**Hand-over after customer visit: motor for a 10 inch camera multirotor**

The customer is a consumer drone brand that has its aircraft made under contract. It needs a brushless motor for each propeller: 50,000 a year, one part number for both directions of rotation.

**Performance**
- Three-blade 10 x 5 inch propeller: 4.635 kg of thrust at 13,755 rpm, in bursts of up to 3 s from a winding at 60 °C. Lasting thrust 1.4 kg.
- 900 rpm per volt; six-cell pack, 24 V (25.2 V at most); 2,000 W in at full throttle.
- The customer's 100 A controller takes three power wires and no sensor signals. Its solder pads lie 220 mm from the motor's axis.

**Fit**
- Flat arm with no centre hole. Four M3 screws on a 19 mm circle enter the motor by 3 to 5 mm, depending on the arm.
- Propeller hubs are bored 5 mm, up to 8 mm thick, with a flat underside 14 mm across. They are clamped by a right-handed M5 x 0.8 nut at 3 N m.
- Body, leads apart, within 42 mm diameter. Propeller seat no more than 37 mm above the arm.
- 130 g at most, with leads.

**Surroundings**
- −20 to 80 °C, light rain, grit from field landings.
- Winding to frame must withstand 500 V. RoHS applies.

**Price**
- The brand sells spares against cheap rivals and wants US$18 or less ex works. Individual fitting at assembly would spoil that.

**Maker**
A contract motor factory with moulding, grinding, presses, winding, machining, die casting and bonding lines. Plating, heat treatment, sintering, magnets, cable and standard parts come from regional suppliers.

## Design

## What the propeller asks

At 4.635 kg the thrust is 45.5 N. Over a 254 mm disc the ideal power is 45.5^1.5 / √(2 × 1.225 × 0.0507) = 870 W. If the propeller turns 73% of its shaft power into that, it needs 1,190 W, or 0.83 N m at 13,755 rpm.

900 rpm/V fixes the torque constant at 9.55 / 900 = 0.0106 N m/A. The 83 A that 2,000 W draws would give 0.88 N m, which I use as the proof load; I count on 0.83 because the teeth saturate. Thrust of 1.4 kg needs 0.83 × 1.4 / 4.635 = 0.25 N m, or 24 A.

## Which way round, and how many poles

| Choice | Option | Result |
|---|---|---|
| Rotor | Inside, 42 mm body | Yoke and teeth 8.75 mm deep leave a 24.5 mm rotor, even without a housing. (24.5 / 31)² = 0.62 of the torque: 0.52 N m. Loses |
| | **Outside, 31 mm core** | 0.83 N m in a 38.6 mm body |
| Teeth / poles | 9 / 12 | Winding factor 0.866, and fewer poles need a thicker ring. Loses |
| | **12 / 14** | Winding factor 0.933 |
| Bell | One piece of steel | The 6 g end cap becomes 18 g, and a deep cup is cut from bar. Loses on mass and price |
| | **Aluminium cap, steel ring** | Steel only where flux runs |
| End play | Picked shims | Every motor is measured. Loses on price |
| | **O-ring** | Takes up the bearings' spread |

The bell turns the propeller directly. The controller reads the back voltage, so there is no encoder.

## Copper and iron

Each tooth has its own coil of seven turns, four 0.4 mm wires in hand. The phases are in delta. I estimate 890 rpm/V; eight turns would give 890 × 7 / 8 = 779.

A phase has 28 turns of about 40 mm in 0.5 mm² of copper: 0.038 Ω cold, and two thirds of that between two taps, without the leads' own resistance. Hot, that is about 0.037 Ω, so a burst puts 83² × 0.037 ≈ 250 W into 15 g of copper. Without cooling this is 43 K/s, from 60 to about 190 °C in 3 s. The wire is class 200, so the controller must end the burst.

The field alternates at 7 × 13,755 / 60 = 1,605 Hz, which calls for thin sheet: 75 laminations of 0.2 mm make the 15 mm core. The air gap is 0.3 mm to magnets 1.88 mm thick. Across gap and glue they keep 1 / (1 + 1.05 × 0.32 / 1.88) = 0.85 of their own field; magnets of 1.28 mm would keep 0.79 and lose 7% of the torque.

## Keeping a 0.3 mm gap

Both bearing seats and the core's seat are on one tube of the base, finished in one chucking. Two 5 x 11 x 5 bearings sit against a step between them. Their centres are 17.2 mm apart, and the middle of the thickest hub stands 14.3 mm beyond the upper one.

At their worst limits the fits take an estimated 0.15 mm of the gap. A core 100 K hotter than the ring takes 15.5 × 0.000012 × 100 = 0.02 mm. Load tilts the bell: a 20 g propeller that turns with the aircraft at 5 rad/s puts about 0.5 N m across the shaft, and I count on 1 N m because the thrust also sits off centre. The shaft then leans by 1,000 × 17.2 / (3 × 6,100,000) = 0.0009 rad at the upper bearing and about 0.0016 rad at the cap, which swings the magnets' lower ends by 0.02 mm. The bearings' give and the magnets' pull add about 0.02 mm. That makes 0.21 mm. A 0.2 mm gap would be used up, and a rub can stop a propeller in flight; 0.3 mm leaves 0.09 mm.

Propeller thrust pulls away from the arm. It runs through nut, shaft, M3 screw and washer to the lower inner ring, then through the step to the base. The lower bearing starts 2.8 mm inside the mounting face, so the screw head stays 0.65 mm below it and the arm needs no hole.

An O-ring of 1.3 mm cord sits in 0.95 mm between the shaft's collar and the upper inner ring. It preloads both bearings with an estimated 6 to 15 N. A hard push toward the arm squeezes the O-ring further. After 0.65 mm the screw head meets a flat arm, before the cap has used up its 1.08 mm above the coils.

## The bell and the propeller's grip

Torque runs from magnets through ring and six spokes to the propeller seat. At 3 N m the nut clamps with about 3 / (0.2 × 0.005) = 3,000 N. Friction on the 7.6 to 12 mm seat holds 3,000 × 0.15 × 4.9 mm = 2.2 N m, against 0.88. If the nylon ring takes 1.6 of the 3 N m, the most ISO 2320 allows, 1.0 N m is left; creep of a plastic hub still has to be worked out. The edges of eighteen vee grooves grip the hub as well. A nylon-insert nut suits both directions of rotation.

A spoke carries 9.5 N at its outer end, 8.5 mm from its root. The root is 2.4 mm wide and 3.8 mm deep: 81 N mm / 3.65 mm³ = 22 MPa.

## Pieces and processes at 50,000 a year

| Piece | Material | Process | What it asks of the shape |
|---|---|---|---|
| Base | aluminium 7075-T6 | turned, milled, anodised | Tube finished last; its wall is 0.96 mm at the flat |
| Laminations, 75 | electrical steel M270-35A | progressive die | One outline for all 3.75 million a year |
| Core insulation | epoxy | powder, fused on | Rounded edges under the wire |
| Coil strands, 48 | enamelled copper | wound on the teeth, dipped | Open slot mouths |
| Cap | aluminium 6061-T6 | turned, milled, anodised | Spigot and shaft bore in one chucking |
| Flux ring | mild steel S235 | turned from drawn tube, coated | Plain ring |
| Shaft | stainless steel 420 | turned, hardened, ground | Centres at both ends |

The price aim decides the die, the tube for the ring and the unpicked end play. M270-35A is a 0.35 mm grade and only stands for the laminations' strip, which is 0.2 mm NO20 to EN 10303.

Bought parts are the bearings, 14 zinc-plated N52H arc magnets, O-ring, washer, low-head M3 x 6 screw, flanged M5 lock nut, sleeves and leads.

## Getting three leads out under the bell

The delta's three taps leave between two mounting lobes in thin sleeves: two come round the base's boss and the middle one runs straight out. The sleeves start 5.2 mm above the mounting face, 0.2 mm beyond the longest frame screw. The outer lead sleeve passes 1.4 mm below the bell's mouth. Two epoxy beads fix the outer two phase sleeves to the boss, and the lead sleeve ties the middle one to them, to keep a pull off the winding.

The leads are 18 AWG in silicone. Each carries 83 × 0.816 = 68 A rms in 0.82 mm² during a burst. That heats it by over 30 K/s, hence silicone. From 60 °C it reaches about 160 °C in 3 s, but the polyolefin sleeves usually bear 125 °C: they must become silicone too, and the epoxy beads silicone adhesive, because epoxy hardly sticks to silicone.

## Assembly and service

1. Bond and coat the core, wind it, solder and sleeve the leads.
2. Press the bearings into the base from both ends. Bond the core on the tube; a flat turns the taps toward their gap.
3. Bed the phase sleeves and shrink the outer sleeve on.
4. Press shaft and ring to the cap, glue in the magnets, and balance with a smear of putty.
5. Fit the O-ring and lower the bell in a guide, because the magnets pull hard.
6. Fit washer and screw from the mounting face, with thread lock. Run on the nut.

For service, the motor comes off its arm, and taking out that one screw then frees the bell. The winding isn't repairable.

## Check against the brief

| Target | Verdict |
|---|---|
| 4.635 kg at 13,755 rpm, 3 s | To be tested; torque 0.83 N m by calculation |
| 1.4 kg lasting | To be tested; 24 A |
| 900 rpm/V | To be tested; 890 estimated |
| 24 V, 2,000 W | To be tested; 83 A is within the 100 A controller, but an uncapped burst may draw more, at 25.2 V about 83 × 1.05² = 92 A |
| Three wires, no sensor | Met |
| Both directions | Met; swap two leads |
| Pads at 220 mm | Met; leads reach 267 mm from the axis |
| Flat arm, M3 on 19 mm, 3 to 5 mm entry | Screws met. Flat arm to be tested: the screw head clears it by 0.65 mm, which a hard landing on the propeller nut may close; if it does, bearing and screw must sit deeper |
| Hub 5 mm bore, 8 mm thick, 14 mm face; M5 nut at 3 N m | Fit met; 0.9 mm of shaft stands past the nut. Lasting grip not shown |
| 42 mm diameter | Met, 38.6 mm |
| Seat at 37 mm | Met, 32.8 mm |
| 130 g | Met, about 124 g: core 32, ring 25, copper 17, magnets 15, leads 8, shaft 7, base 6, cap 6, bearings 4, rest 4; the model's rating says 118 g |
| −20 to 80 °C, rain, grit | Missed for bursts in hot air, see below. The rest to be tested, once the magnets' heat is worked out: N52H bears about 120 °C |
| 500 V | To be tested; the core's coat is 0.2 mm |
| RoHS | Lead-free solder chosen; supplier declarations to be checked |
| US$18 | Not costed; die, drawn tube and O-ring serve it. Costs, each bell's balancing among them, and cycle times for 50,000 a year have to be worked out before release |

Weak spots, all of them open:
- **Burst heat.** About 800 W is lost at full throttle, far more than the 250 W counted in the copper. Another 20 W in the copper would take it past 200 °C, so the other 550 W must be traced, and copper added if need be, before the 3 s limit is tested for release. My sums explain only 13,755 / 890 + 83 × 0.037 = 18.5 of the 24 V, so the current may also pass 83 A. A burnt winding drops the aircraft, so I set three limits for the controller, still to be put on a data sheet: it caps the current at 83 A, eases it back to 24 A after 3 s and holds back each new burst until the winding is back at 60 °C, reckoned from current, time and air temperature because the motor has no sensor. That costs the pilot a wait and, since flight keeps the winding warmer than the air, the burst itself even before the air reaches 60 °C. The customer still has to be asked about both.
- **Open body.** Cooling air brings in water and grit, and the bearings have only shields. They need contact seals unless rain and grit tests show otherwise.
- **Preload.** It varies with the bearings' width and play, by estimate between 6 and 15 N. How far the rubber's set lowers it has to be worked out.

## A motor that could stop in flight

The controller's limits are only a note in the model that follows. The motor isn't released until the customer's controller keeps all three.

design.py (build123d, millimetres) builds the pieces and their assembly, and ends with product, the parts list, where each made piece names the folder of its shop programs. Its other words: bodies: what moves as one, the first standing still; joins: how the copies of a body hold; joints: a tree, each at 0 in the pose drawn; flexible: thin and springy; cables: drawn only; order: each copy with the way it comes from, and how far; show: about six seconds of the product at work; stands: false if it is held, hung or bolted down; mounted: what a wall, door or bench holds; part_of: the larger machine; in_place: wound, tied or threaded where it sits; yearly: how many are made in a year; spec: the ratings, loads, sizes and flows of such a product; drives: what moves each axis; tools: tool points with their payload; tolerances: datums, sizes and fits that matter, by piece.

FILE: design.py
"""Brushless outrunner 3115, 900 KV: 12 teeth, 14 poles, for a 10 inch propeller on six cells.

Torque goes from the magnets through the flux ring and the cap's spokes to the toothed seat, where the nut clamps the propeller.
Thrust goes from the nut through shaft, screw and washer to the lower bearing, the step in the tube and the four lobes of the base.

Pieces are built about the motor's axis (z), which runs from the mounting face to the propeller.
Names that end in _Z are heights above the mounting face.
"""
from math import cos, hypot, radians, sin

from build123d import *


# Overall sizes
BELL_D = 38.6
SEAT_Z = 32.8  # propeller seat
SHAFT_OUT = 16
LEAD_IN = 0.3  # chamfer of ends that enter a fit

# Ratings at 24 V with a three-blade propeller of 10 x 5 inches
RPM, THRUST_KG = 13755, 4.635  # at full throttle, a burst of 3 s at most from 60 C; 1.4 kg of thrust is the lasting figure
RATED_NM, PEAK_NM = 0.25, 0.83  # at 24 A, and at 83 A where the teeth saturate
PROOF_NM = 0.88  # the torque constant times the peak current

BASE_TURN = -2
STATOR_TURN = -8.5
LEADS_TURN = 2
ROTOR_TURN = -4

# Stator core
TEETH = 12
CORE_D = 31
CORE_Z = 10
CORE_L = 15
SHEET_T = 0.2  # NO20 strip, EN 10303; M270-35A stands for it in the list of pieces
CORE_BORE = 13.5
CORE_FLAT = 6.55  # axis to the flat that clocks the core
YOKE_D = 16.2
TOOTH_W = 2
TIP_W = 5.3
TIP_X = 14.5  # axis to the underside of a tooth's tip
TIP_R = 0.25
ROOT_R = 0.3
COAT = 0.2  # epoxy on the ends and in the slots
CORE_END_Z = CORE_Z + CORE_L
SHEETS = round(CORE_L / SHEET_T)

# Winding: four strands in hand, seven turns a tooth, in delta
WIRE_D = 0.4
ENAMEL_T = 0.02  # polyesterimide under polyamide-imide, class 200, IEC 60317-13 grade 2
STRANDS = 4
STRAND_PITCH = 0.5
LAYER_STEP = 0.6  # across the slot
LEVEL_STEP = WIRE_D + 2 * ENAMEL_T  # over the ends of the tooth
COIL_X = 8.6  # axis to the innermost strand
WIRE_R, BEND_STEP = 0.4, 0.3  # bend of the first layer over the tooth's edge, and what each layer adds
# The four strands lie side by side in one of three lanes along the tooth. A turn goes in on one flank and comes back
# on the other: (lane, layer) in, level over the far end, (lane, layer) back, level over the near end
TURNS = [((0, 0), 0, (0, 0), 0), ((1, 0), 0, (1, 0), 0), ((2, 0), 0, (2, 0), 1), ((2, 1), 1, (1, 1), 1),
         ((1, 1), 2, (2, 1), 2), ((2, 2), 3, (2, 2), 3), ((1, 2), 3, (0, 1), None)]
TAP_LEVEL, LINK_LEVEL, CROSSOVER_LEVEL = 2, 3, 4  # the connections lie in three tiers, close on the coils' ends
CROSSOVERS = {2: (9, 9.4, 8.8, 8.5), 6: (8.8, 10, 10.4, 9.8), 10: (8.8, 8.8, 8.8, 8.8)}  # from this tooth: radius over each tooth on the way
LAY_R, CROSSOVER_R = 3.1 * WIRE_D, 5.5  # bends of the connections
HANDS = [1, 1, -1, -1] * 3  # teeth C A a b B C c a A B b c; lower case is wound the other way

# Bearings, 685ZZ
BEARING_BORE, BEARING_D, BEARING_W = 5, 11, 5
INNER_RING_D, SHIELD_BORE = 6.9, 7
BALLS, BALL_D, BALL_CIRCLE = 8, 1.6, 8.1
SHIELD_D = 8.9
SHIELD_SUNK = 0.3
SHIELD_RIM_D, SHIELD_RIM_R = 8.3, 0.2
SNAP_RING_D, SNAP_RING_SUNK = 9.4, 0.15  # it holds the shield in
BEARING_EDGE = 0.15
LOWER_BEARING_Z = 2.8
UPPER_BEARING_Z = CORE_END_Z - BEARING_W

# Base
BOLT_CIRCLE = 19  # mounting face of 31-size multirotor motors: 4 x M3 on 19 mm
BOLTS = 4
BOLT_D = 3
BOLT_SINK_D = 3.3
LOBE_W = 6.3
WAIST_D = 15
WAIST_R = 2
PLATE_T = 3.5
BOLT_ENTRY = 5  # the frame's screws may enter 3 to 5 mm, so one stock length suits any arm
PLATE_EDGE = 0.3
MOUTH_D = 12.2
BOSS_D = 14.6  # its end is the core's shoulder
TUBE_D = CORE_BORE - 0.02  # a close seat for retaining compound, which centres the core
TUBE_FLAT = CORE_FLAT - 0.1  # the core goes on within 3 degrees either way
TUBE_EDGE = 0.6  # leads the core onto both the round and the flat
BEARING_SEAT_D = BEARING_D - 0.01  # light press
RELIEF_W, RELIEF_H = 0.8, 0.15  # grooves at shoulders
CORNER_R = 0.4  # turned inside corners
STEP_D = 9.6  # the step between the bearings touches only their outer rings

# Flux ring and magnets
RING_BORE = 35.4
RING_Z = 9.5
RING_L = 17.5
RING_EDGE = 0.2
POLES = 14
MAGNET_W = 5
MAGNET_R = 0.2
AIR_GAP = 0.3  # with every fit at its worst limit, a hot core and the bell tilted by its load, 0.09 is left
MAGNET_GLUE = 0.02
MAGNET_T = (RING_BORE - CORE_D) / 2 - AIR_GAP - MAGNET_GLUE  # ground within 0.02 either way; they are as long as the core
RING_END_Z = RING_Z + RING_L

# Cap
SPIGOT_D = RING_BORE + 0.05  # pressed into the ring
SPIGOT_BORE = 33.2
LUG_H = 1.5  # lugs between the magnets
POCKET_W = MAGNET_W + 0.2
FLOOR_Z = 28
BAND_Z = 28.7  # end of the round band above the ring
SHOULDER_D, SHOULDER_Z = 33.6, 29.9
HUB_D, HUB_Z = 12, 32
SPOKES = 6
SPOKE_W = 2.4
WINDOW_IN_D, WINDOW_OUT_D = 14, 31
WINDOW_R = 2
RECESS_D, RECESS_H = 7.6, 0.4
GRIP_TEETH, GRIP_H = 18, 0.3  # vee grooves in the propeller seat
CAP_Z = CORE_END_Z - LUG_H
PUTTY_W, PUTTY_H, PUTTY_ARC = 1.6, 0.3, 24  # it lies outside the teeth, and further above them than the bell can be pushed

# O-ring between the shaft's collar and the upper inner ring, which preloads the bearings with about 6 to 15 N
CORD_BORE, CORD_D = 4.7, 1.3  # it is stretched onto the journal and stays there
CORD_GAP = 0.95  # the cord also takes up the bearings' own play and their under-width (ISO 492, normal class)
COLLAR_Z = CORE_END_Z + CORD_GAP

# Shaft
SHAFT_D = 5  # propeller face: M5 x 0.8, right-handed, for hubs bored 5 mm; the nut takes 3 N m
PROP_PITCH = 0.8
PROP_THREAD_L = 14.5
JOURNAL_D = BEARING_BORE - 0.01
PRESS_D = SHAFT_D + 0.015  # H6/p5: the hub bears 170 MPa round its bore at the tightest
PRESS_END_Z = SEAT_Z - RECESS_H
COLLAR_D, COLLAR_R = 7.5, 0.2
TIP_EDGE = 0.6
CENTRE_D = 2  # centre hole, 60 degrees
TAIL_THREAD_L, TAIL_DRILL_L, TAIL_SINK_D = 7, 9, 3.3
SHAFT_END_Z = SEAT_Z + SHAFT_OUT

# Shaft screw and its washer
SCREW_D, SCREW_PITCH = 3, 0.5  # it takes 0.8 N m, with thread lock
SCREW_L = 6
HEAD_D, HEAD_H = 5.7, 1.65
SOCKET_AF, SOCKET_EDGE = 2, 0.1
SOCKET_H = 1.1  # it ends within the head, whose neck is stronger than the thread
WASHER_BORE, WASHER_D, WASHER_T = 3.2, 7, 0.5  # ISO 7089 M3; it bears on the inner ring only

# Propeller nut, DIN 6926 M5
NUT_AF, NUT_H, NUT_HEX_H = 8, 7.1, 4.7
FLANGE_D, FLANGE_T = 11.8, 1
PROP_HUB_H = 8  # the nut stands where it clamps the thickest hub; its nylon ring holds it there

# Leads and sleeves; x runs along the leads
LEAD_D, LEAD_L = 2.3, 250
TAP_D = 1.4  # eight strands, twisted
SLEEVE_D, SLEEVE_WALL = 2.4, 0.25
LEADS_Z = BOLT_ENTRY + 0.2 + SLEEVE_D / 2  # the sleeves lie close on the winding, clear of the longest screws
SLEEVE_R, SLEEVE_X = 9.1, 0.8  # the outer two phase sleeves lie round the boss, drawn a little toward the leads
SLEEVE_BEND_R = 4
SLEEVE_LEAVES = 35  # degrees from the leads, where a phase sleeve leaves the boss
SLEEVE_STARTS = {1: 119, -1: 107}  # degrees from the leads, upper and lower
MIDDLE_SLEEVE_X = 8.5
JOINT_X, JOINT_L = 17.5, 4  # solder joints
CUFF_L = 2  # a phase sleeve covers this much of its lead's jacket
CUFF_D = LEAD_D + 2 * SLEEVE_WALL
LEAD_SLEEVE_WALL = 0.3
LEAD_SLEEVE = [(10.8, 10.4, 3.1), (14, 9.7, 3.3), (17.5, 9.2, 3.4), (20.5, 9.2, 3.4), (23.5, 9.1, 3.4), (26.5, 8.4, 3.2), (30.2, 7.5, 2.9)]  # x, width, height
CREASE_H, CREASE_R, CREASE_BLEND = 0.2, 1.5, 0.8  # the lead sleeve sinks in between the wires
BEAD_FROM, BEAD_ARC, BEAD_H = 35, 25, 1.8  # adhesive between boss and phase sleeve, in degrees from the leads
SIDES = (1, 0, -1)
FREE_L = JOINT_X + LEAD_L - LEAD_SLEEVE[-1][0]
TINNED_L, CONDUCTOR_D = 4, 1.2

ON_FLOOR = (Align.CENTER, Align.CENTER, Align.MIN)


def around(radius, angle, z=0):
    return Vector(radius * cos(radians(angle)), radius * sin(radians(angle)), z)


def base_outline(grow=0.0):
    """Four lobes on a round waist; with grow, the line that runs that far outside them."""
    waist = WAIST_D / 2 + grow
    with BuildSketch() as outline:
        Circle(waist)
        with PolarLocations(BOLT_CIRCLE / 4, BOLTS, 45):
            SlotCenterToCenter(BOLT_CIRCLE / 2, LOBE_W + 2 * grow)
        if grow < WAIST_R:
            fillet(outline.vertices().filter_by(lambda v: abs(Vector(v).length - waist) < 0.01 and abs(v.Y) > 0.01), WAIST_R - grow)
    return outline.sketch


def make_base():
    """Mounting plate and bearing tube in one piece."""
    seat, step, tube, boss = BEARING_SEAT_D / 2, STEP_D / 2, TUBE_D / 2, BOSS_D / 2
    step_z = LOWER_BEARING_Z + BEARING_W
    with BuildPart() as base:
        with BuildSketch(Plane.XZ) as section:
            Polygon((MOUTH_D / 2, 0), (BOLT_CIRCLE, 0), (BOLT_CIRCLE, PLATE_T), (boss, PLATE_T), (boss, CORE_Z),
                    (tube - RELIEF_H, CORE_Z), (tube - RELIEF_H, CORE_Z + RELIEF_W), (tube, CORE_Z + RELIEF_W),
                    (tube, CORE_END_Z - TUBE_EDGE), (tube - TUBE_EDGE, CORE_END_Z), (seat + LEAD_IN, CORE_END_Z), (seat, CORE_END_Z - LEAD_IN),
                    (seat, UPPER_BEARING_Z), (step, UPPER_BEARING_Z), (step, step_z), (seat + RELIEF_H, step_z),
                    (seat + RELIEF_H, step_z - RELIEF_W), (seat, step_z - RELIEF_W), (seat, MOUTH_D / 2 - seat), align=None)
            fillet(section.vertices().sort_by_distance((boss, PLATE_T))[0], CORNER_R)
        revolve()
        extrude(base_outline(), CORE_END_Z, mode=Mode.INTERSECT)
        chamfer(base.faces().sort_by(Axis.Z)[0].outer_wire().edges(), PLATE_EDGE)
        with Locations(Rot(0, 0, STATOR_TURN - BASE_TURN) * Pos(TUBE_FLAT, 0, CORE_Z)):
            Box(tube, TUBE_D, CORE_L, align=(Align.MIN, Align.CENTER, Align.MIN), mode=Mode.SUBTRACT)
        with Locations(Rot(180, 0, 0)), PolarLocations(BOLT_CIRCLE / 2, BOLTS, 45):
            CounterSinkHole(BOLT_D / 2, BOLT_SINK_D / 2, CORE_Z, 90)
    return base.part


def core_outline(grow=0.0):
    """Yoke and twelve T-shaped teeth; with grow, the outline of the coat on them."""
    with BuildSketch() as tooth:
        Circle(CORE_D / 2 - grow / 4)
        with Locations((TIP_X - grow, 0)):
            Rectangle(CORE_D, TIP_W + 2 * grow, align=(Align.MIN, Align.CENTER), mode=Mode.INTERSECT)
        fillet(tooth.vertices().filter_by(lambda v: abs(v.Y) > 1), TIP_R + grow)
        Rectangle(TIP_X + COAT, TOOTH_W + 2 * grow, align=(Align.MIN, Align.CENTER))
    with BuildSketch() as outline:
        Circle(YOKE_D / 2 + grow)
        with PolarLocations(0, TEETH):
            add(tooth.sketch)
        corners = (YOKE_D / 2 + grow, hypot(TIP_X - grow, TOOTH_W / 2 + grow))
        fillet(outline.vertices().filter_by(lambda v: any(abs(Vector(v).length - r) < 0.001 for r in corners)), ROOT_R - grow)
    return outline.sketch


def make_lamination():
    with BuildPart() as lamination:
        with BuildSketch() as bore:
            Circle(CORE_BORE / 2)
            split(bisect_by=Plane.YZ.offset(CORE_FLAT), keep=Keep.BOTTOM)
        with BuildSketch(mode=Mode.PRIVATE) as sheet:
            add(core_outline())
            add(bore.sketch, mode=Mode.SUBTRACT)
        extrude(sheet.sketch, SHEET_T)
    return lamination.part


def make_core_insulation():
    """Epoxy powder, fused onto the stack; the bore, the shoulder's seat and the faces of the tips stay bare."""
    with BuildPart() as coat:
        extrude(core_outline(COAT).moved(Pos(0, 0, -COAT)), CORE_L + 2 * COAT)
        fillet(coat.edges().filter_by(Plane.XY), 0.75 * COAT)
        extrude(core_outline(), CORE_L, mode=Mode.SUBTRACT)
        Cylinder(BOSS_D / 2 + COAT / 2, 3 * CORE_L, mode=Mode.SUBTRACT)
    return coat.part


def in_slot(place, flank, z):
    """The innermost strand of a lane and layer, on one flank (1 or -1) of the tooth that lies along x."""
    lane, layer = place
    return Vector(COIL_X + lane * STRANDS * STRAND_PITCH, flank * (TOOTH_W / 2 + COAT + WIRE_D / 2 + layer * LAYER_STEP), z)


def over(level):
    """How far a wire of this level lies from the core's end."""
    return COAT + WIRE_D / 2 + level * LEVEL_STEP


def strand_path(hand):
    """The corners of one strand from its start to its finish, and the radius of each bend; z = 0 is the core's near end."""
    bend = lambda place, level: WIRE_R + min(place[1], level) * BEND_STEP
    corners, radii = [in_slot(TURNS[0][0], hand, 0)], []
    for (down, far, back, near), following in zip(TURNS, TURNS[1:] + [None]):
        corners += [in_slot(down, hand, CORE_L + over(far)), in_slot(back, -hand, CORE_L + over(far))]
        radii += [bend(down, far), bend(back, far)]
        if following:
            corners += [in_slot(back, -hand, -over(near)), in_slot(following[0], hand, -over(near))]
            radii += [bend(back, near), bend(following[0], near)]
    return corners + [in_slot(TURNS[-1][2], -hand, 0)], radii


def make_coil_strand_cw():
    """One of the four parallel strands of a coil."""
    corners, radii = strand_path(1)
    with BuildPart() as strand:
        with BuildLine():
            FilletPolyline(corners, radius=radii)
        with BuildSketch(Plane(corners[0])):
            Circle(WIRE_D / 2)
        sweep()
    return strand.part


def make_coil_strand_ccw():
    with BuildPart() as strand:
        add(make_coil_strand_cw())
        mirror(about=Plane.XZ, mode=Mode.REPLACE)
    return strand.part


def make_bearing_outer_ring():
    """With the balls and both shields; each shield has a rolled rim and a snap ring."""
    with BuildPart() as ring:
        Cylinder(BEARING_D / 2, BEARING_W, align=ON_FLOOR)
        chamfer(ring.edges().filter_by(GeomType.CIRCLE), BEARING_EDGE)
        Cylinder(SHIELD_BORE / 2, BEARING_W, align=ON_FLOOR, mode=Mode.SUBTRACT)
        with Locations((0, 0, 0), (0, 0, BEARING_W)):
            Cylinder(SNAP_RING_D / 2, 2 * SNAP_RING_SUNK, mode=Mode.SUBTRACT)
            Cylinder(SHIELD_D / 2, 2 * SHIELD_SUNK, mode=Mode.SUBTRACT)
        with Locations((0, 0, SHIELD_SUNK), (0, 0, BEARING_W - SHIELD_SUNK)):
            Torus(SHIELD_RIM_D / 2, SHIELD_RIM_R)
        with Locations((0, 0, BEARING_W / 2)), PolarLocations(BALL_CIRCLE / 2, BALLS):
            Sphere(BALL_D / 2)
    return ring.part


def make_bearing_inner_ring():
    with BuildPart() as ring:
        Cylinder(INNER_RING_D / 2, BEARING_W, align=ON_FLOOR)
        Cylinder(BEARING_BORE / 2, BEARING_W, align=ON_FLOOR, mode=Mode.SUBTRACT)
        chamfer(ring.edges().filter_by(GeomType.CIRCLE), BEARING_EDGE)
        with Locations((0, 0, BEARING_W / 2)):  # raceway
            Torus(BALL_CIRCLE / 2, 0.51 * BALL_D, mode=Mode.SUBTRACT)
    return ring.part


def make_flux_ring():
    with BuildPart() as ring:
        Cylinder(BELL_D / 2, RING_L, align=ON_FLOOR)
        Cylinder(RING_BORE / 2, RING_L, align=ON_FLOOR, mode=Mode.SUBTRACT)
        chamfer(ring.edges().filter_by(GeomType.CIRCLE), RING_EDGE)
    return ring.part


def make_magnet():
    """An arc with parallel sides, about the motor's axis."""
    with BuildPart() as magnet:
        with BuildSketch() as arc:
            Circle(CORE_D / 2 + AIR_GAP + MAGNET_T)
            Circle(CORE_D / 2 + AIR_GAP, mode=Mode.SUBTRACT)
            Rectangle(RING_BORE, MAGNET_W, align=(Align.MIN, Align.CENTER), mode=Mode.INTERSECT)
            fillet(arc.vertices().filter_by(lambda v: abs(v.Y) > 1), MAGNET_R)
        extrude(amount=CORE_L)
    return magnet.part


def window_outline(inset=0.0):
    """The cooling window that lies about x, between two spokes; with inset, the line that runs that far inside it."""
    with BuildSketch() as windows:
        Circle(WINDOW_OUT_D / 2 - inset)
        Circle(WINDOW_IN_D / 2 + inset, mode=Mode.SUBTRACT)
        with PolarLocations(0, SPOKES, 180 / SPOKES):
            Rectangle(BELL_D, SPOKE_W + 2 * inset, align=(Align.MIN, Align.CENTER), mode=Mode.SUBTRACT)
    with BuildSketch() as window:
        add(windows.faces().sort_by(Axis.X)[-1])
        if inset < WINDOW_R:
            fillet(window.vertices().filter_by(lambda v: abs(v.Y) > 0.01), WINDOW_R - inset)
    return window.sketch


def make_cap():
    """Spoked end of the bell, with the propeller seat; it is drawn at its height above the mounting face."""
    bore, spigot, recess_z = SHAFT_D / 2, SPIGOT_D / 2, SEAT_Z - RECESS_H
    with BuildPart() as cap:
        with BuildSketch(Plane.XZ) as section:
            Polygon((bore + LEAD_IN, FLOOR_Z), (SPIGOT_BORE / 2, FLOOR_Z), (SPIGOT_BORE / 2, CAP_Z), (spigot - LEAD_IN, CAP_Z),
                    (spigot, CAP_Z + LEAD_IN), (spigot, RING_END_Z), (BELL_D / 2, RING_END_Z), (BELL_D / 2, BAND_Z),
                    (SHOULDER_D / 2, SHOULDER_Z), (HUB_D / 2, HUB_Z), (HUB_D / 2, SEAT_Z), (RECESS_D / 2, SEAT_Z),
                    (RECESS_D / 2 - RECESS_H, recess_z), (bore, recess_z), (bore, FLOOR_Z + LEAD_IN), align=None)
            fillet(section.vertices().sort_by_distance((SPIGOT_BORE / 2, FLOOR_Z))[0], CORNER_R)
        revolve()
        with BuildSketch(), PolarLocations(0, SPOKES):
            add(window_outline())
        extrude(amount=SEAT_Z, mode=Mode.SUBTRACT)
        with BuildSketch(Plane.XY.offset(CAP_Z)), PolarLocations(SPIGOT_BORE / 2, POLES):  # the magnets' ends sit between lugs
            Rectangle(POCKET_W, POCKET_W)
        extrude(amount=LUG_H, mode=Mode.SUBTRACT)
        with BuildSketch(*[Plane.YZ.rotated((0, 0, 360 * k / GRIP_TEETH)) for k in range(GRIP_TEETH)]):
            Polygon((0, SEAT_Z - GRIP_H), (2 * GRIP_H, SEAT_Z + GRIP_H), (-2 * GRIP_H, SEAT_Z + GRIP_H), align=None)
        extrude(amount=HUB_D, mode=Mode.SUBTRACT)
    return cap.part


def make_balancing_putty():
    """A smear on the cap's inside wall, next to the floor; its length and place are found on the balancing machine."""
    with BuildPart() as putty:
        with BuildSketch(Plane.XZ):
            with Locations((SPIGOT_BORE / 2, FLOOR_Z - CORNER_R - PUTTY_W / 2)):
                Ellipse(PUTTY_H, PUTTY_W / 2)
            split(bisect_by=Plane.YZ.offset(SPIGOT_BORE / 2), keep=Keep.BOTTOM)
        revolve(revolution_arc=PUTTY_ARC)
    return putty.part


def make_shaft():
    """Drawn at its height above the mounting face. The collar takes the pull of the propeller nut."""
    journal, press, collar, tail = JOURNAL_D / 2, PRESS_D / 2, COLLAR_D / 2, LOWER_BEARING_Z
    with BuildPart() as shaft:
        with BuildSketch(Plane.XZ) as section:
            Polygon((0, tail), (journal - LEAD_IN, tail), (journal, tail + LEAD_IN), (journal, COLLAR_Z), (collar, COLLAR_Z),
                    (collar, FLOOR_Z), (press, FLOOR_Z), (press, PRESS_END_Z), (SHAFT_D / 2, PRESS_END_Z + LEAD_IN),
                    (SHAFT_D / 2, SHAFT_END_Z - TIP_EDGE), (SHAFT_D / 2 - TIP_EDGE, SHAFT_END_Z), (CENTRE_D / 2, SHAFT_END_Z),
                    (0, SHAFT_END_Z - CENTRE_D * cos(radians(30))), align=None)
            fillet([section.vertices().sort_by_distance(corner)[0] for corner in ((journal, COLLAR_Z), (press, FLOOR_Z))], COLLAR_R)
        revolve()
        with Locations(Pos(0, 0, tail) * Rot(180, 0, 0)):  # M3 for the shaft screw; its mouth is the second centre
            CounterSinkHole(SCREW_D / 2, TAIL_SINK_D / 2, TAIL_THREAD_L, 60)
            Hole((SCREW_D - SCREW_PITCH) / 2, TAIL_DRILL_L)
    return shaft.part


def make_shaft_screw():
    """Low-head socket screw; the head bears on z = 0 and the shank points to -z."""
    with BuildPart() as screw:
        Cylinder(HEAD_D / 2, HEAD_H, align=ON_FLOOR)
        fillet(screw.edges().sort_by(Axis.Z)[-1], RING_EDGE)
        Cylinder(SCREW_D / 2, SCREW_L, align=(Align.CENTER, Align.CENTER, Align.MAX))
        chamfer(screw.edges().sort_by(Axis.Z)[0], 0.7 * SCREW_PITCH)
        with BuildSketch(Plane.XY.offset(HEAD_H)):
            RegularPolygon(SOCKET_AF / 2, 6, major_radius=False)
        extrude(amount=-SOCKET_H, mode=Mode.SUBTRACT)
        chamfer(screw.edges().group_by(Axis.Z)[-1].filter_by(GeomType.LINE), SOCKET_EDGE)
        with Locations((0, 0, HEAD_H - SOCKET_H)):
            Cone(0, SOCKET_AF / 2, 0.3 * SOCKET_AF, align=(Align.CENTER, Align.CENTER, Align.MAX), mode=Mode.SUBTRACT)
    return screw.part


def make_retaining_washer():
    with BuildPart() as washer:
        with BuildSketch():
            Circle(WASHER_D / 2)
            Circle(WASHER_BORE / 2, mode=Mode.SUBTRACT)
        extrude(amount=WASHER_T)
    return washer.part


def make_o_ring():
    with BuildPart() as ring:
        Torus((CORD_BORE + CORD_D) / 2, CORD_D / 2)
    return ring.part


def make_propeller_nut():
    with BuildPart() as nut:
        with BuildSketch():
            RegularPolygon(NUT_AF / 2, 6, major_radius=False)
        extrude(amount=NUT_HEX_H)
        Cylinder(0.48 * NUT_AF, NUT_H, align=ON_FLOOR)  # crown round the nylon insert
        fillet(nut.edges().sort_by(Axis.Z)[-1], FLANGE_T)
        Cylinder(FLANGE_D / 2, FLANGE_T, align=ON_FLOOR)
        with Locations((0, 0, FLANGE_T)):
            Cone(FLANGE_D / 2, NUT_AF / 2, FLANGE_T, align=ON_FLOOR)
        Cylinder(SHAFT_D / 2, NUT_H, align=ON_FLOOR, mode=Mode.SUBTRACT)
    return nut.part


def tap_path(side):
    """The way of a tap to its solder joint: the upper (1) and lower (-1) come round the boss, the middle one (0) runs straight."""
    with BuildLine() as path:
        if side:
            start = SLEEVE_STARTS[side]
            arc = ThreePointArc(*(around(SLEEVE_R, side * a) + (SLEEVE_X, 0) for a in (start, (start + SLEEVE_LEAVES) / 2, SLEEVE_LEAVES)))
            bend = JernArc(arc @ 1, arc % 1, SLEEVE_BEND_R, side * (90 - SLEEVE_LEAVES))
            Spline(bend @ 1, (JOINT_X, side * CUFF_D), tangents=((1, 0), (1, 0)))
        else:
            Line((MIDDLE_SLEEVE_X, 0), (JOINT_X, 0))
    return path.wire()


def phase_sleeve(side):
    """Heat-shrink over a tap, with a cuff over the solder joint and the lead's jacket."""
    path = tap_path(side)
    with BuildPart() as sleeve:
        with BuildSketch(Plane(path @ 0, z_dir=path % 0)):
            Circle(SLEEVE_D / 2)
            Circle(SLEEVE_D / 2 - SLEEVE_WALL, mode=Mode.SUBTRACT)
        sweep(path=path)
        with BuildSketch(Plane(path @ 1)):
            grip, cuff = SLEEVE_D / 2 - SLEEVE_WALL, JOINT_L + CUFF_L
            Polygon((0, grip), (JOINT_L - 1, grip), (JOINT_L - 0.5, LEAD_D / 2), (cuff, LEAD_D / 2), (cuff, CUFF_D / 2),
                    (JOINT_L - 0.6, CUFF_D / 2), (JOINT_L - 1.1, SLEEVE_D / 2), (0, SLEEVE_D / 2), align=None)
        revolve(axis=Axis(path @ 1, (1, 0, 0)))
    return sleeve.part


def make_upper_phase_sleeve():
    return phase_sleeve(1)


def make_middle_phase_sleeve():
    return phase_sleeve(0)


def make_lower_phase_sleeve():
    return phase_sleeve(-1)


def make_solder_joint():
    with BuildPart() as joint:
        Cylinder(SLEEVE_D / 2 - SLEEVE_WALL, JOINT_L, rotation=(0, 90, 0), align=ON_FLOOR)
        fillet(joint.edges().filter_by(GeomType.CIRCLE), LEAD_IN)
    return joint.part


def make_lead_sleeve():
    """Heat-shrink over all three joints, shrunk down on the leads; the coils' ends keep it off the bell."""
    with BuildPart() as sleeve:
        for wall, mode in ((0, Mode.ADD), (LEAD_SLEEVE_WALL, Mode.SUBTRACT)):
            for x, width, height in LEAD_SLEEVE:
                pitch = (width - height) / 2
                with BuildSketch(Plane.YZ.offset(x)) as section:
                    SlotOverall(width - 2 * wall, height - 2 * wall)
                    with GridLocations(pitch, height + 2 * (CREASE_R - CREASE_H), 2, 2):
                        Circle(CREASE_R + wall, mode=Mode.SUBTRACT)
                    fillet(section.vertices().filter_by(lambda v: abs(v.X) < pitch - 0.01), CREASE_BLEND - wall)
            loft(mode=mode)
    return sleeve.part


def make_lead_adhesive():
    """A bead behind a lobe that beds a phase sleeve on the boss, so that a pull on the leads doesn't reach the winding."""
    with BuildPart() as bead:
        with BuildSketch(Plane.XZ):
            with Locations((BOSS_D / 2, 0)):
                Rectangle(SLEEVE_R + SLEEVE_X / 2 - BOSS_D / 2, BEAD_H, align=(Align.MIN, Align.CENTER))
        revolve(revolution_arc=BEAD_ARC)
        with Locations(around(SLEEVE_X, -BEAD_FROM)):
            Torus(SLEEVE_R, SLEEVE_D / 2, mode=Mode.SUBTRACT)
    return bead.part


MOTOR = Location(Plane(origin=(0, 0, BELL_D / 2), x_dir=(-1, 0, 0), z_dir=(0, 1, 0)))


def at(z, turn=0):
    return MOTOR * Pos(0, 0, z) * Rot(0, 0, turn)


def tooth_turn(tooth):
    return STATOR_TURN + tooth * 360 / TEETH


def strand_places(hand):
    return [at(CORE_Z, tooth_turn(tooth)) * Pos(k * STRAND_PITCH, 0, 0) for tooth in range(TEETH) if HANDS[tooth] == hand for k in range(STRANDS)]


def joint_place(side):
    return LEADS * Pos(JOINT_X, side * CUFF_D, 0)


LEADS = at(LEADS_Z, LEADS_TURN)
ENAMEL = "copper"
BEARINGS_Z = (LOWER_BEARING_Z, UPPER_BEARING_Z)
TAP_Z, LINK_Z, CROSSOVER_Z = (CORE_Z - over(level) for level in (TAP_LEVEL, LINK_LEVEL, CROSSOVER_LEVEL))

if __name__ == "__main__":
    lamination, strand_cw, strand_ccw, magnet = make_lamination(), make_coil_strand_cw(), make_coil_strand_ccw(), make_magnet()
    outer_ring, inner_ring, joint, bead = make_bearing_outer_ring(), make_bearing_inner_ring(), make_solder_joint(), make_lead_adhesive()
    assembly = Compound(children=[
        at(0, BASE_TURN) * make_base(),  # Base-1
        *[at(CORE_Z + k * SHEET_T, STATOR_TURN) * lamination for k in range(SHEETS)],  # Stator lamination
        at(CORE_Z, STATOR_TURN) * make_core_insulation(),  # Core insulation-1
        *[place * strand_cw for place in strand_places(1)],  # Coil strand CW
        *[place * strand_ccw for place in strand_places(-1)],  # Coil strand CCW
        LEADS * make_upper_phase_sleeve(),  # Upper phase sleeve-1
        LEADS * make_middle_phase_sleeve(),  # Middle phase sleeve-1
        LEADS * make_lower_phase_sleeve(),  # Lower phase sleeve-1
        *[joint_place(side) * joint for side in SIDES],  # Solder joint
        LEADS * make_lead_sleeve(),  # Lead sleeve-1
        *[LEADS * Rot(flip, 0, 0) * Rot(0, 0, BEAD_FROM) * bead for flip in (0, 180)],  # Lead adhesive
        *[at(z) * outer_ring for z in BEARINGS_Z],  # Bearing outer ring
        *[at(z) * inner_ring for z in BEARINGS_Z],  # Bearing inner ring
        at(0, ROTOR_TURN) * make_shaft(),  # Shaft-1
        at(0, ROTOR_TURN) * make_cap(),  # Cap-1
        at(RING_Z, ROTOR_TURN) * make_flux_ring(),  # Flux ring-1
        *[at(CORE_Z, ROTOR_TURN + k * 360 / POLES) * magnet for k in range(0, POLES, 2)],  # Magnet north
        *[at(CORE_Z, ROTOR_TURN + k * 360 / POLES) * magnet for k in range(1, POLES, 2)],  # Magnet south
        at(0, ROTOR_TURN + 180 / SPOKES - PUTTY_ARC / 2) * make_balancing_putty(),  # Balancing putty-1
        at(COLLAR_Z - CORD_GAP / 2) * make_o_ring(),  # O-ring-1
        at(LOWER_BEARING_Z - WASHER_T) * make_retaining_washer(),  # Retaining washer-1
        at(LOWER_BEARING_Z - WASHER_T, ROTOR_TURN) * Rot(180, 0, 0) * make_shaft_screw(),  # Shaft screw, thread lock-1
        at(SEAT_Z + PROP_HUB_H, ROTOR_TURN) * make_propeller_nut(),  # Propeller nut-1
    ])


def world(point, place=MOTOR):
    return [round(v, 3) for v in (place * Pos(point)).position]


def stop(point, way, place=MOTOR):
    """A point of a cable and its direction there."""
    return ["stator", world(point, place), world(Vector(way).normalized(), Rotation(place.orientation))]


def cable(d, finish, stops):
    return {"d": d, "finish": finish, "through": stops}


def at_height(point, z):
    return Vector(point.X, point.Y, z)


def by_leads(point):
    return (Vector(point) + Vector(0, 0, LEADS_Z)).rotate(Axis.Z, LEADS_TURN)


def strand_end(tooth, k, finish):
    """Where strand k of a coil starts or finishes."""
    hand = HANDS[tooth % TEETH]
    end = in_slot(TURNS[-1][2], -hand, 0) if finish else in_slot(TURNS[0][0], hand, 0)
    return (end + Vector(k * STRAND_PITCH, 0, CORE_Z)).rotate(Axis.Z, tooth_turn(tooth))


def laid(corners, radii=LAY_R):
    """A strand that runs on from a coil through these corners."""
    edges = FilletPolyline(corners, radius=radii).wire().order_edges()
    return cable(WIRE_D, ENAMEL, [stop(edges[0] @ 0, edges[0] % 0), *(stop(edge @ 1, edge % 1) for edge in edges)])


def link(tooth, k):
    """From a coil to its neighbour in the same phase."""
    finish, start = strand_end(tooth, k, True), strand_end(tooth + 1, k, False)
    return laid([finish, at_height(finish, LINK_Z), at_height(start, LINK_Z), start])


def crossover(tooth, k):
    """Round the hub, from the first pair of a phase's coils to the second."""
    way = [around(r + k * STRAND_PITCH, tooth_turn(tooth + 1 + n), CROSSOVER_Z) for n, r in enumerate(CROSSOVERS[tooth])]
    finish, start = strand_end(tooth, k, True), strand_end(tooth + len(way) + 1, k, False)
    return laid([finish, at_height(finish, CROSSOVER_Z), *way, at_height(start, CROSSOVER_Z), start], [LAY_R, *[CROSSOVER_R] * len(way), LAY_R])


def delta_corner(side):
    """The finish of one phase and the start of the next, twisted into a tap that runs through its sleeve to the solder joint."""
    path, tooth = tap_path(side), side * TEETH // 3
    out = -(path % 0)
    twist = path @ 0 + out * WIRE_D
    wires = [cable(TAP_D, ENAMEL, [stop(twist, -out, LEADS), *(stop(path @ (n / 10), path % (n / 10), LEADS) for n in range(1, 11))])]
    for finish in (True, False):
        for k in range(STRANDS):
            tip = strand_end(tooth + (not finish), k, finish)
            entry = twist + around(TAP_D / 4, 90 * k + 45 * finish).rotate(Axis.Y, 90)
            if not side:  # in from the side, between the boss and the sleeve
                way = [at_height(tip, LINK_Z), by_leads((twist.X, (-1) ** finish * SLEEVE_D, SLEEVE_D / 2))]
            elif finish == (side < 0):  # straight in
                way = [at_height(tip, LEADS_Z)]
            else:  # under the sleeve, past its mouth and back in a loop that leans outward
                turn = by_leads(entry + out * 2 * LAY_R)
                outward = at_height(turn, 0).normalized()
                way = [at_height(tip, TAP_Z), at_height(turn, TAP_Z) - outward * 2 * WIRE_D, turn + outward * 2 * WIRE_D]
            wires.append(laid([tip, *way, by_leads(entry)]))
    return wires


def lead(side):
    """18 AWG in silicone, from its solder joint to a tinned end."""
    free = LEADS * Pos(LEAD_SLEEVE[-1][0], side * LEAD_D, 0) * Rot(0, 0, -LEADS_TURN)
    along = lambda place, *xs: [stop((x, 0, 0), (1, 0, 0), place) for x in xs]
    return [cable(LEAD_D, "black rubber", along(joint_place(side), JOINT_L, JOINT_L + CUFF_L) + along(free, 0, FREE_L - TINNED_L)),
            cable(CONDUCTOR_D, "tin", along(free, FREE_L - TINNED_L, FREE_L))]


def copies(piece, count):
    return [f"{piece}-{k + 1}" for k in range(count)]


laminations = copies("Stator lamination", SHEETS)
strands = copies("Coil strand CW", STRANDS * TEETH // 2) + copies("Coil strand CCW", STRANDS * TEETH // 2)
magnets = copies("Magnet north", POLES // 2) + copies("Magnet south", POLES // 2)
sleeves = ["Upper phase sleeve-1", "Middle phase sleeve-1", "Lower phase sleeve-1"]
beads = copies("Lead adhesive", 2)
SCREW = "Shaft screw, thread lock"
BLACK = "#1d1d20 anodised"
THIN_SHRINK = "heat-shrink tube 2.5 mm, polyolefin, cut to length"
ARC_MAGNET = f"arc magnet NdFeB N52H {MAGNET_W} x {MAGNET_T:.2f} x {CORE_L}, zinc plated"
POLYOLEFIN = {"material": "rubber", "finish": "#2c2c2e rubber"}  # soft cross-linked polyolefin
FROM_PROPELLER, FROM_FRAME = [0, 1, 0], [0, -1, 0]

product = {
    "name": "Brushless outrunner drone motor 3115, 900 KV",
    "yearly": 50000,
    "pieces": {
        "Base": {"folder": "base", "material": "aluminium 7075-T6", "finish": BLACK},
        "Stator lamination": {"folder": "lamination", "material": "electrical steel M270-35A", "finish": "steel"},
        "Core insulation": {"bought": "epoxy resin insulation, class H, fused on", "material": "resin", "finish": "#6fa058 paint", "grams": 1},
        "Coil strand CW": {"folder": "coil_strand_cw", "material": "copper", "finish": "copper", "flexible": True},
        "Coil strand CCW": {"folder": "coil_strand_ccw", "material": "copper", "finish": "copper", "flexible": True},
        "Upper phase sleeve": {"bought": THIN_SHRINK, **POLYOLEFIN, "grams": 0.06},
        "Middle phase sleeve": {"bought": THIN_SHRINK, **POLYOLEFIN, "grams": 0.03},
        "Lower phase sleeve": {"bought": THIN_SHRINK, **POLYOLEFIN, "grams": 0.06},
        "Solder joint": {"bought": "solder Sn99Cu1", "material": "tin", "finish": "tin", "grams": 0.08},
        "Lead sleeve": {"bought": "heat-shrink tube 8 mm, polyolefin, 20 long", **POLYOLEFIN, "grams": 0.15},
        "Lead adhesive": {"bought": "epoxy resin adhesive, black, 180 C", "material": "resin", "finish": "#1d1d20 plastic", "grams": 0.01},
        "Bearing outer ring": {"bought": "BEARING 685", "finish": "#6e6b68 steel"},
        "Bearing inner ring": {"bought": "BEARING 685", "finish": "steel"},
        "Shaft": {"folder": "shaft", "material": "stainless steel 420", "finish": "stainless steel"},
        "Cap": {"folder": "cap", "material": "aluminium 6061-T6", "finish": BLACK},  # it doesn't crack in the wet under the hub's steady stress
        "Flux ring": {"folder": "flux_ring", "material": "mild steel S235", "finish": "black paint"},
        "Magnet north": {"bought": f"{ARC_MAGNET}, north inward", "material": "neodymium", "finish": "zinc steel", "grams": 1.06},
        "Magnet south": {"bought": f"{ARC_MAGNET}, south inward", "material": "neodymium", "finish": "zinc steel", "grams": 1.06},
        "Balancing putty": {"bought": "filled epoxy resin for balancing", "material": "resin", "finish": "#3a6ea8 plastic", "grams": 0.005},
        "O-ring": {"bought": f"ORING {CORD_BORE}x{CORD_D}"},
        "Retaining washer": {"bought": "ISO7089 M3", "finish": "blackened steel"},
        SCREW: {"bought": "low-head socket screw M3 x 6, class 12.9, nickel plated", "material": "steel", "finish": "nickel", "grams": 0.5,
                "threads": [{"male": True, "d": SCREW_D, "pitch": SCREW_PITCH, "from": [0, 0, 0], "to": [0, 0, -SCREW_L]}]},
        "Propeller nut": {"bought": "flanged nylon-insert lock nut M5, DIN 6926", "material": "steel", "finish": "blackened steel", "grams": 1.9,
                          "threads": [{"male": False, "d": SHAFT_D, "pitch": PROP_PITCH, "from": [0, 0, 0], "to": [0, 0, NUT_H]}]},
    },
    "bodies": {
        "stator": ["Base-1"],
        "rotor": ["Shaft-1", "Cap-1", "Flux ring-1", *magnets, "Balancing putty-1", "O-ring-1", *copies("Bearing inner ring", 2),
                  "Retaining washer-1", f"{SCREW}-1", "Propeller nut-1"],
    },
    "joins": [
        *[[a, b, "glue"] for a, b in zip(laminations, laminations[1:])],  # baked into a stack
        *[[sheet, "Base-1", "glue"] for sheet in laminations[round(RELIEF_W / SHEET_T):-round(TUBE_EDGE / SHEET_T)]],
        ["Core insulation-1", laminations[0], "glue"],  # fused onto the whole stack
        *[[strand, "Core insulation-1", "glue"] for strand in strands],  # the wound stator is dipped in resin
        *[["Lead sleeve-1", sleeve, "glue"] for sleeve in sleeves],
        *[[joint, sleeve, "press"] for joint, sleeve in zip(copies("Solder joint", 3), sleeves)],  # shrunk on
        *[[ring, "Base-1", "press"] for ring in copies("Bearing outer ring", 2)],  # with retaining compound, since the seat eases when hot
        *[[bead, other, "glue"] for bead, sleeve in zip(beads, sleeves[::2]) for other in (sleeve, "Base-1")],
        ["Shaft-1", "Cap-1", "press"],  # up to the collar, with retaining compound, which also seals the seam
        ["O-ring-1", "Shaft-1", "press"],
        ["Flux ring-1", "Cap-1", "press"],  # with retaining compound; lugs and magnets key it
        *[[magnet, "Flux ring-1", "glue"] for magnet in magnets],
        *[[magnet, "Cap-1", "glue"] for magnet in magnets],
        ["Balancing putty-1", "Cap-1", "glue"],
    ],
    "joints": [{"name": "rotor", "type": "hinge", "on": "stator", "moves": "rotor", "at": world((0, 0, CORE_Z)), "axis": FROM_PROPELLER}],
    "drives": [{"joint": "rotor", "by": [laminations[SHEETS // 2], "Flux ring-1"], "rated": RATED_NM, "peak": PEAK_NM, "speed": RPM * 6, "brake": False}],
    "tools": [{"on": "Cap-1", "at": world((0, 0, SEAT_Z)), "payload_kg": THRUST_KG}],  # it is thrust along the axis, not a weight
    # Supply: one rail, 24 V (25.2 V at most) from a six-cell pack, through the aircraft's three-phase controller of 100 A; 24 A
    # lasting, 83 A for 3 s at most from 60 C: in that time the winding reaches its 200 C, if no air cools it.
    # The three leads are soldered to the controller's pads. It limits the burst, reads the rotor's angle from the back
    # voltage, brakes electrically and cuts the drive, so the motor has no board, encoder, brake or stop button.
    # Circuit: lead, solder joint, tap, then coil, link, coil, crossover, coil, link, coil to the next tap, three times round the
    # delta. 28 turns of 0.5 mm2 a phase give 890 rpm/V at 1.9 T in the teeth, 0.0108 N m/A, and 38 milliohms between two leads.
    # Each phase is four unbroken wires; their coils are pieces here, and what lies between the coils is cable
    "cables": [
        *[link(tooth, k) for tooth in range(1, TEETH, 2) for k in range(STRANDS)],
        *[crossover(tooth, k) for tooth in CROSSOVERS for k in range(STRANDS)],
        *[wire for side in SIDES for wire in delta_corner(side) + lead(side)],
    ],
    "order": [
        {"group": "stator", "steps": [
            {"put": laminations[:1]},
            *[{"put": [sheet], "from": FROM_PROPELLER, "travel": 5} for sheet in laminations[1:]],
            {"put": ["Core insulation-1"], "in_place": "poured"},  # sprayed as powder and fused
            *[{"put": [strand], "in_place": "wound"} for strand in strands],
            {"put": copies("Solder joint", 3), "from": FROM_FRAME, "travel": 5},  # melted in place round tap and lead
            *[{"put": [sleeve], "in_place": "threaded"} for sleeve in sleeves],
        ]},
        {"group": "bell", "steps": [
            {"put": ["Cap-1"]},
            {"put": ["Shaft-1"], "from": FROM_FRAME, "travel": 30},
            {"put": ["Flux ring-1"], "from": FROM_FRAME, "travel": 30},
            {"put": magnets, "from": FROM_FRAME, "travel": 30},
            {"put": ["Balancing putty-1"], "in_place": "poured"},  # dabbed on and cured
            {"put": ["O-ring-1"], "from": FROM_FRAME, "travel": 30},
        ]},
        {"put": ["Base-1"]},
        {"put": ["Bearing outer ring-1", "Bearing inner ring-1"], "from": FROM_FRAME, "travel": 12},
        {"put": ["Bearing outer ring-2", "Bearing inner ring-2"], "from": FROM_PROPELLER, "travel": 12},
        {"put": ["@stator"], "from": FROM_PROPELLER, "travel": 30},
        {"put": beads, "in_place": "poured"},
        {"put": ["Lead sleeve-1"], "in_place": "threaded"},
        {"put": ["@bell"], "from": FROM_PROPELLER, "travel": 35},
        {"put": ["Retaining washer-1"], "from": FROM_FRAME, "travel": 10},
        {"put": [f"{SCREW}-1"], "from": FROM_FRAME, "travel": 12},
        {"put": ["Propeller nut-1"], "from": FROM_PROPELLER, "travel": 12},
    ],
    "show": [{"move": {"rotor": 120}, "seconds": 1.5, "steady": True}, {"move": {"rotor": 1080}, "seconds": 4.5, "steady": True}],
    "stands": False,
    "mounted": ["Base-1"],
    "part_of": "multirotor",
    "spec": {
        "grams": 118, "size": [None, SHAFT_END_Z, BELL_D], "volts": 24, "watts": 2000, "rpm": RPM, "celsius": [-20, 80],
        "mates": [["Base-1", f"PCD {BOLT_CIRCLE}"], ["Base-1", "M3"], ["Shaft-1", "M5"]],
        "loads": [{"on": "Propeller nut-1", "newtons": 9.81 * THRUST_KG, "way": FROM_PROPELLER}, {"joint": "rotor", "newton_metres": PROOF_NM}],
    },
    "tolerances": {
        "Base": {"general": "ISO 2768-fH", "datums": [[BOLT_CIRCLE / 2 - 3, 0, 0], [BEARING_SEAT_D / 2, 0, UPPER_BEARING_Z + 2]],
                 "features": [{"at": [BEARING_SEAT_D / 2, 0, z + 2], "size": "JS6", "position": 0.02, "ra": 0.4} for z in BEARINGS_Z]
                 + [{"at": [STEP_D / 2 + 0.3, 0, z], "place": 0.02} for z in (LOWER_BEARING_Z + BEARING_W, UPPER_BEARING_Z)]
                 + [{"at": [-TUBE_D / 2, 0, CORE_Z + CORE_L / 2], "size": "js7", "position": 0.02},
                    {"at": list(around(TUBE_FLAT, STATOR_TURN - BASE_TURN, CORE_Z + CORE_L / 2)), "place": 0.05}]},
        "Cap": {"general": "ISO 2768-fH", "datums": [[COLLAR_D / 2 - 0.3, 0, FLOOR_Z], [SHAFT_D / 2, 0, FLOOR_Z + 2]],
                "features": [{"at": [SHAFT_D / 2, 0, FLOOR_Z + 2], "size": "H6"}, {"at": [SPIGOT_D / 2, 0, RING_END_Z - 1], "size": "js7", "position": 0.02}]},
        "Stator lamination": {"datums": [[-(CORE_BORE + YOKE_D) / 4, 0, 0], [-CORE_BORE / 2, 0, SHEET_T / 2]],
                              "features": [{"at": [-CORE_BORE / 2, 0, SHEET_T / 2], "size": "H10"},
                                           {"at": [CORE_D / 2, 0, SHEET_T / 2], "size": "h10", "position": 0.07}]},
        "Flux ring": {"general": "ISO 2768-fH", "features": [{"at": [RING_BORE / 2, 0, RING_L / 2], "size": "JS7"}]},
        "Shaft": {"general": "ISO 2768-fH", "datums": [[TAIL_SINK_D / 2 + 0.3, 0, LOWER_BEARING_Z], [JOURNAL_D / 2, 0, CORE_Z]],
                  "features": [{"at": [JOURNAL_D / 2, 0, CORE_Z], "size": "js5", "ra": 0.4},
                               {"at": [PRESS_D / 2, 0, FLOOR_Z + 2], "size": "js5", "position": 0.01},
                               {"at": [SHAFT_D / 2, 0, SEAT_Z + 0.5], "size": "h8"}, {"at": [COLLAR_D / 2 - 0.3, 0, COLLAR_Z], "place": 0.03}]},
    },
}
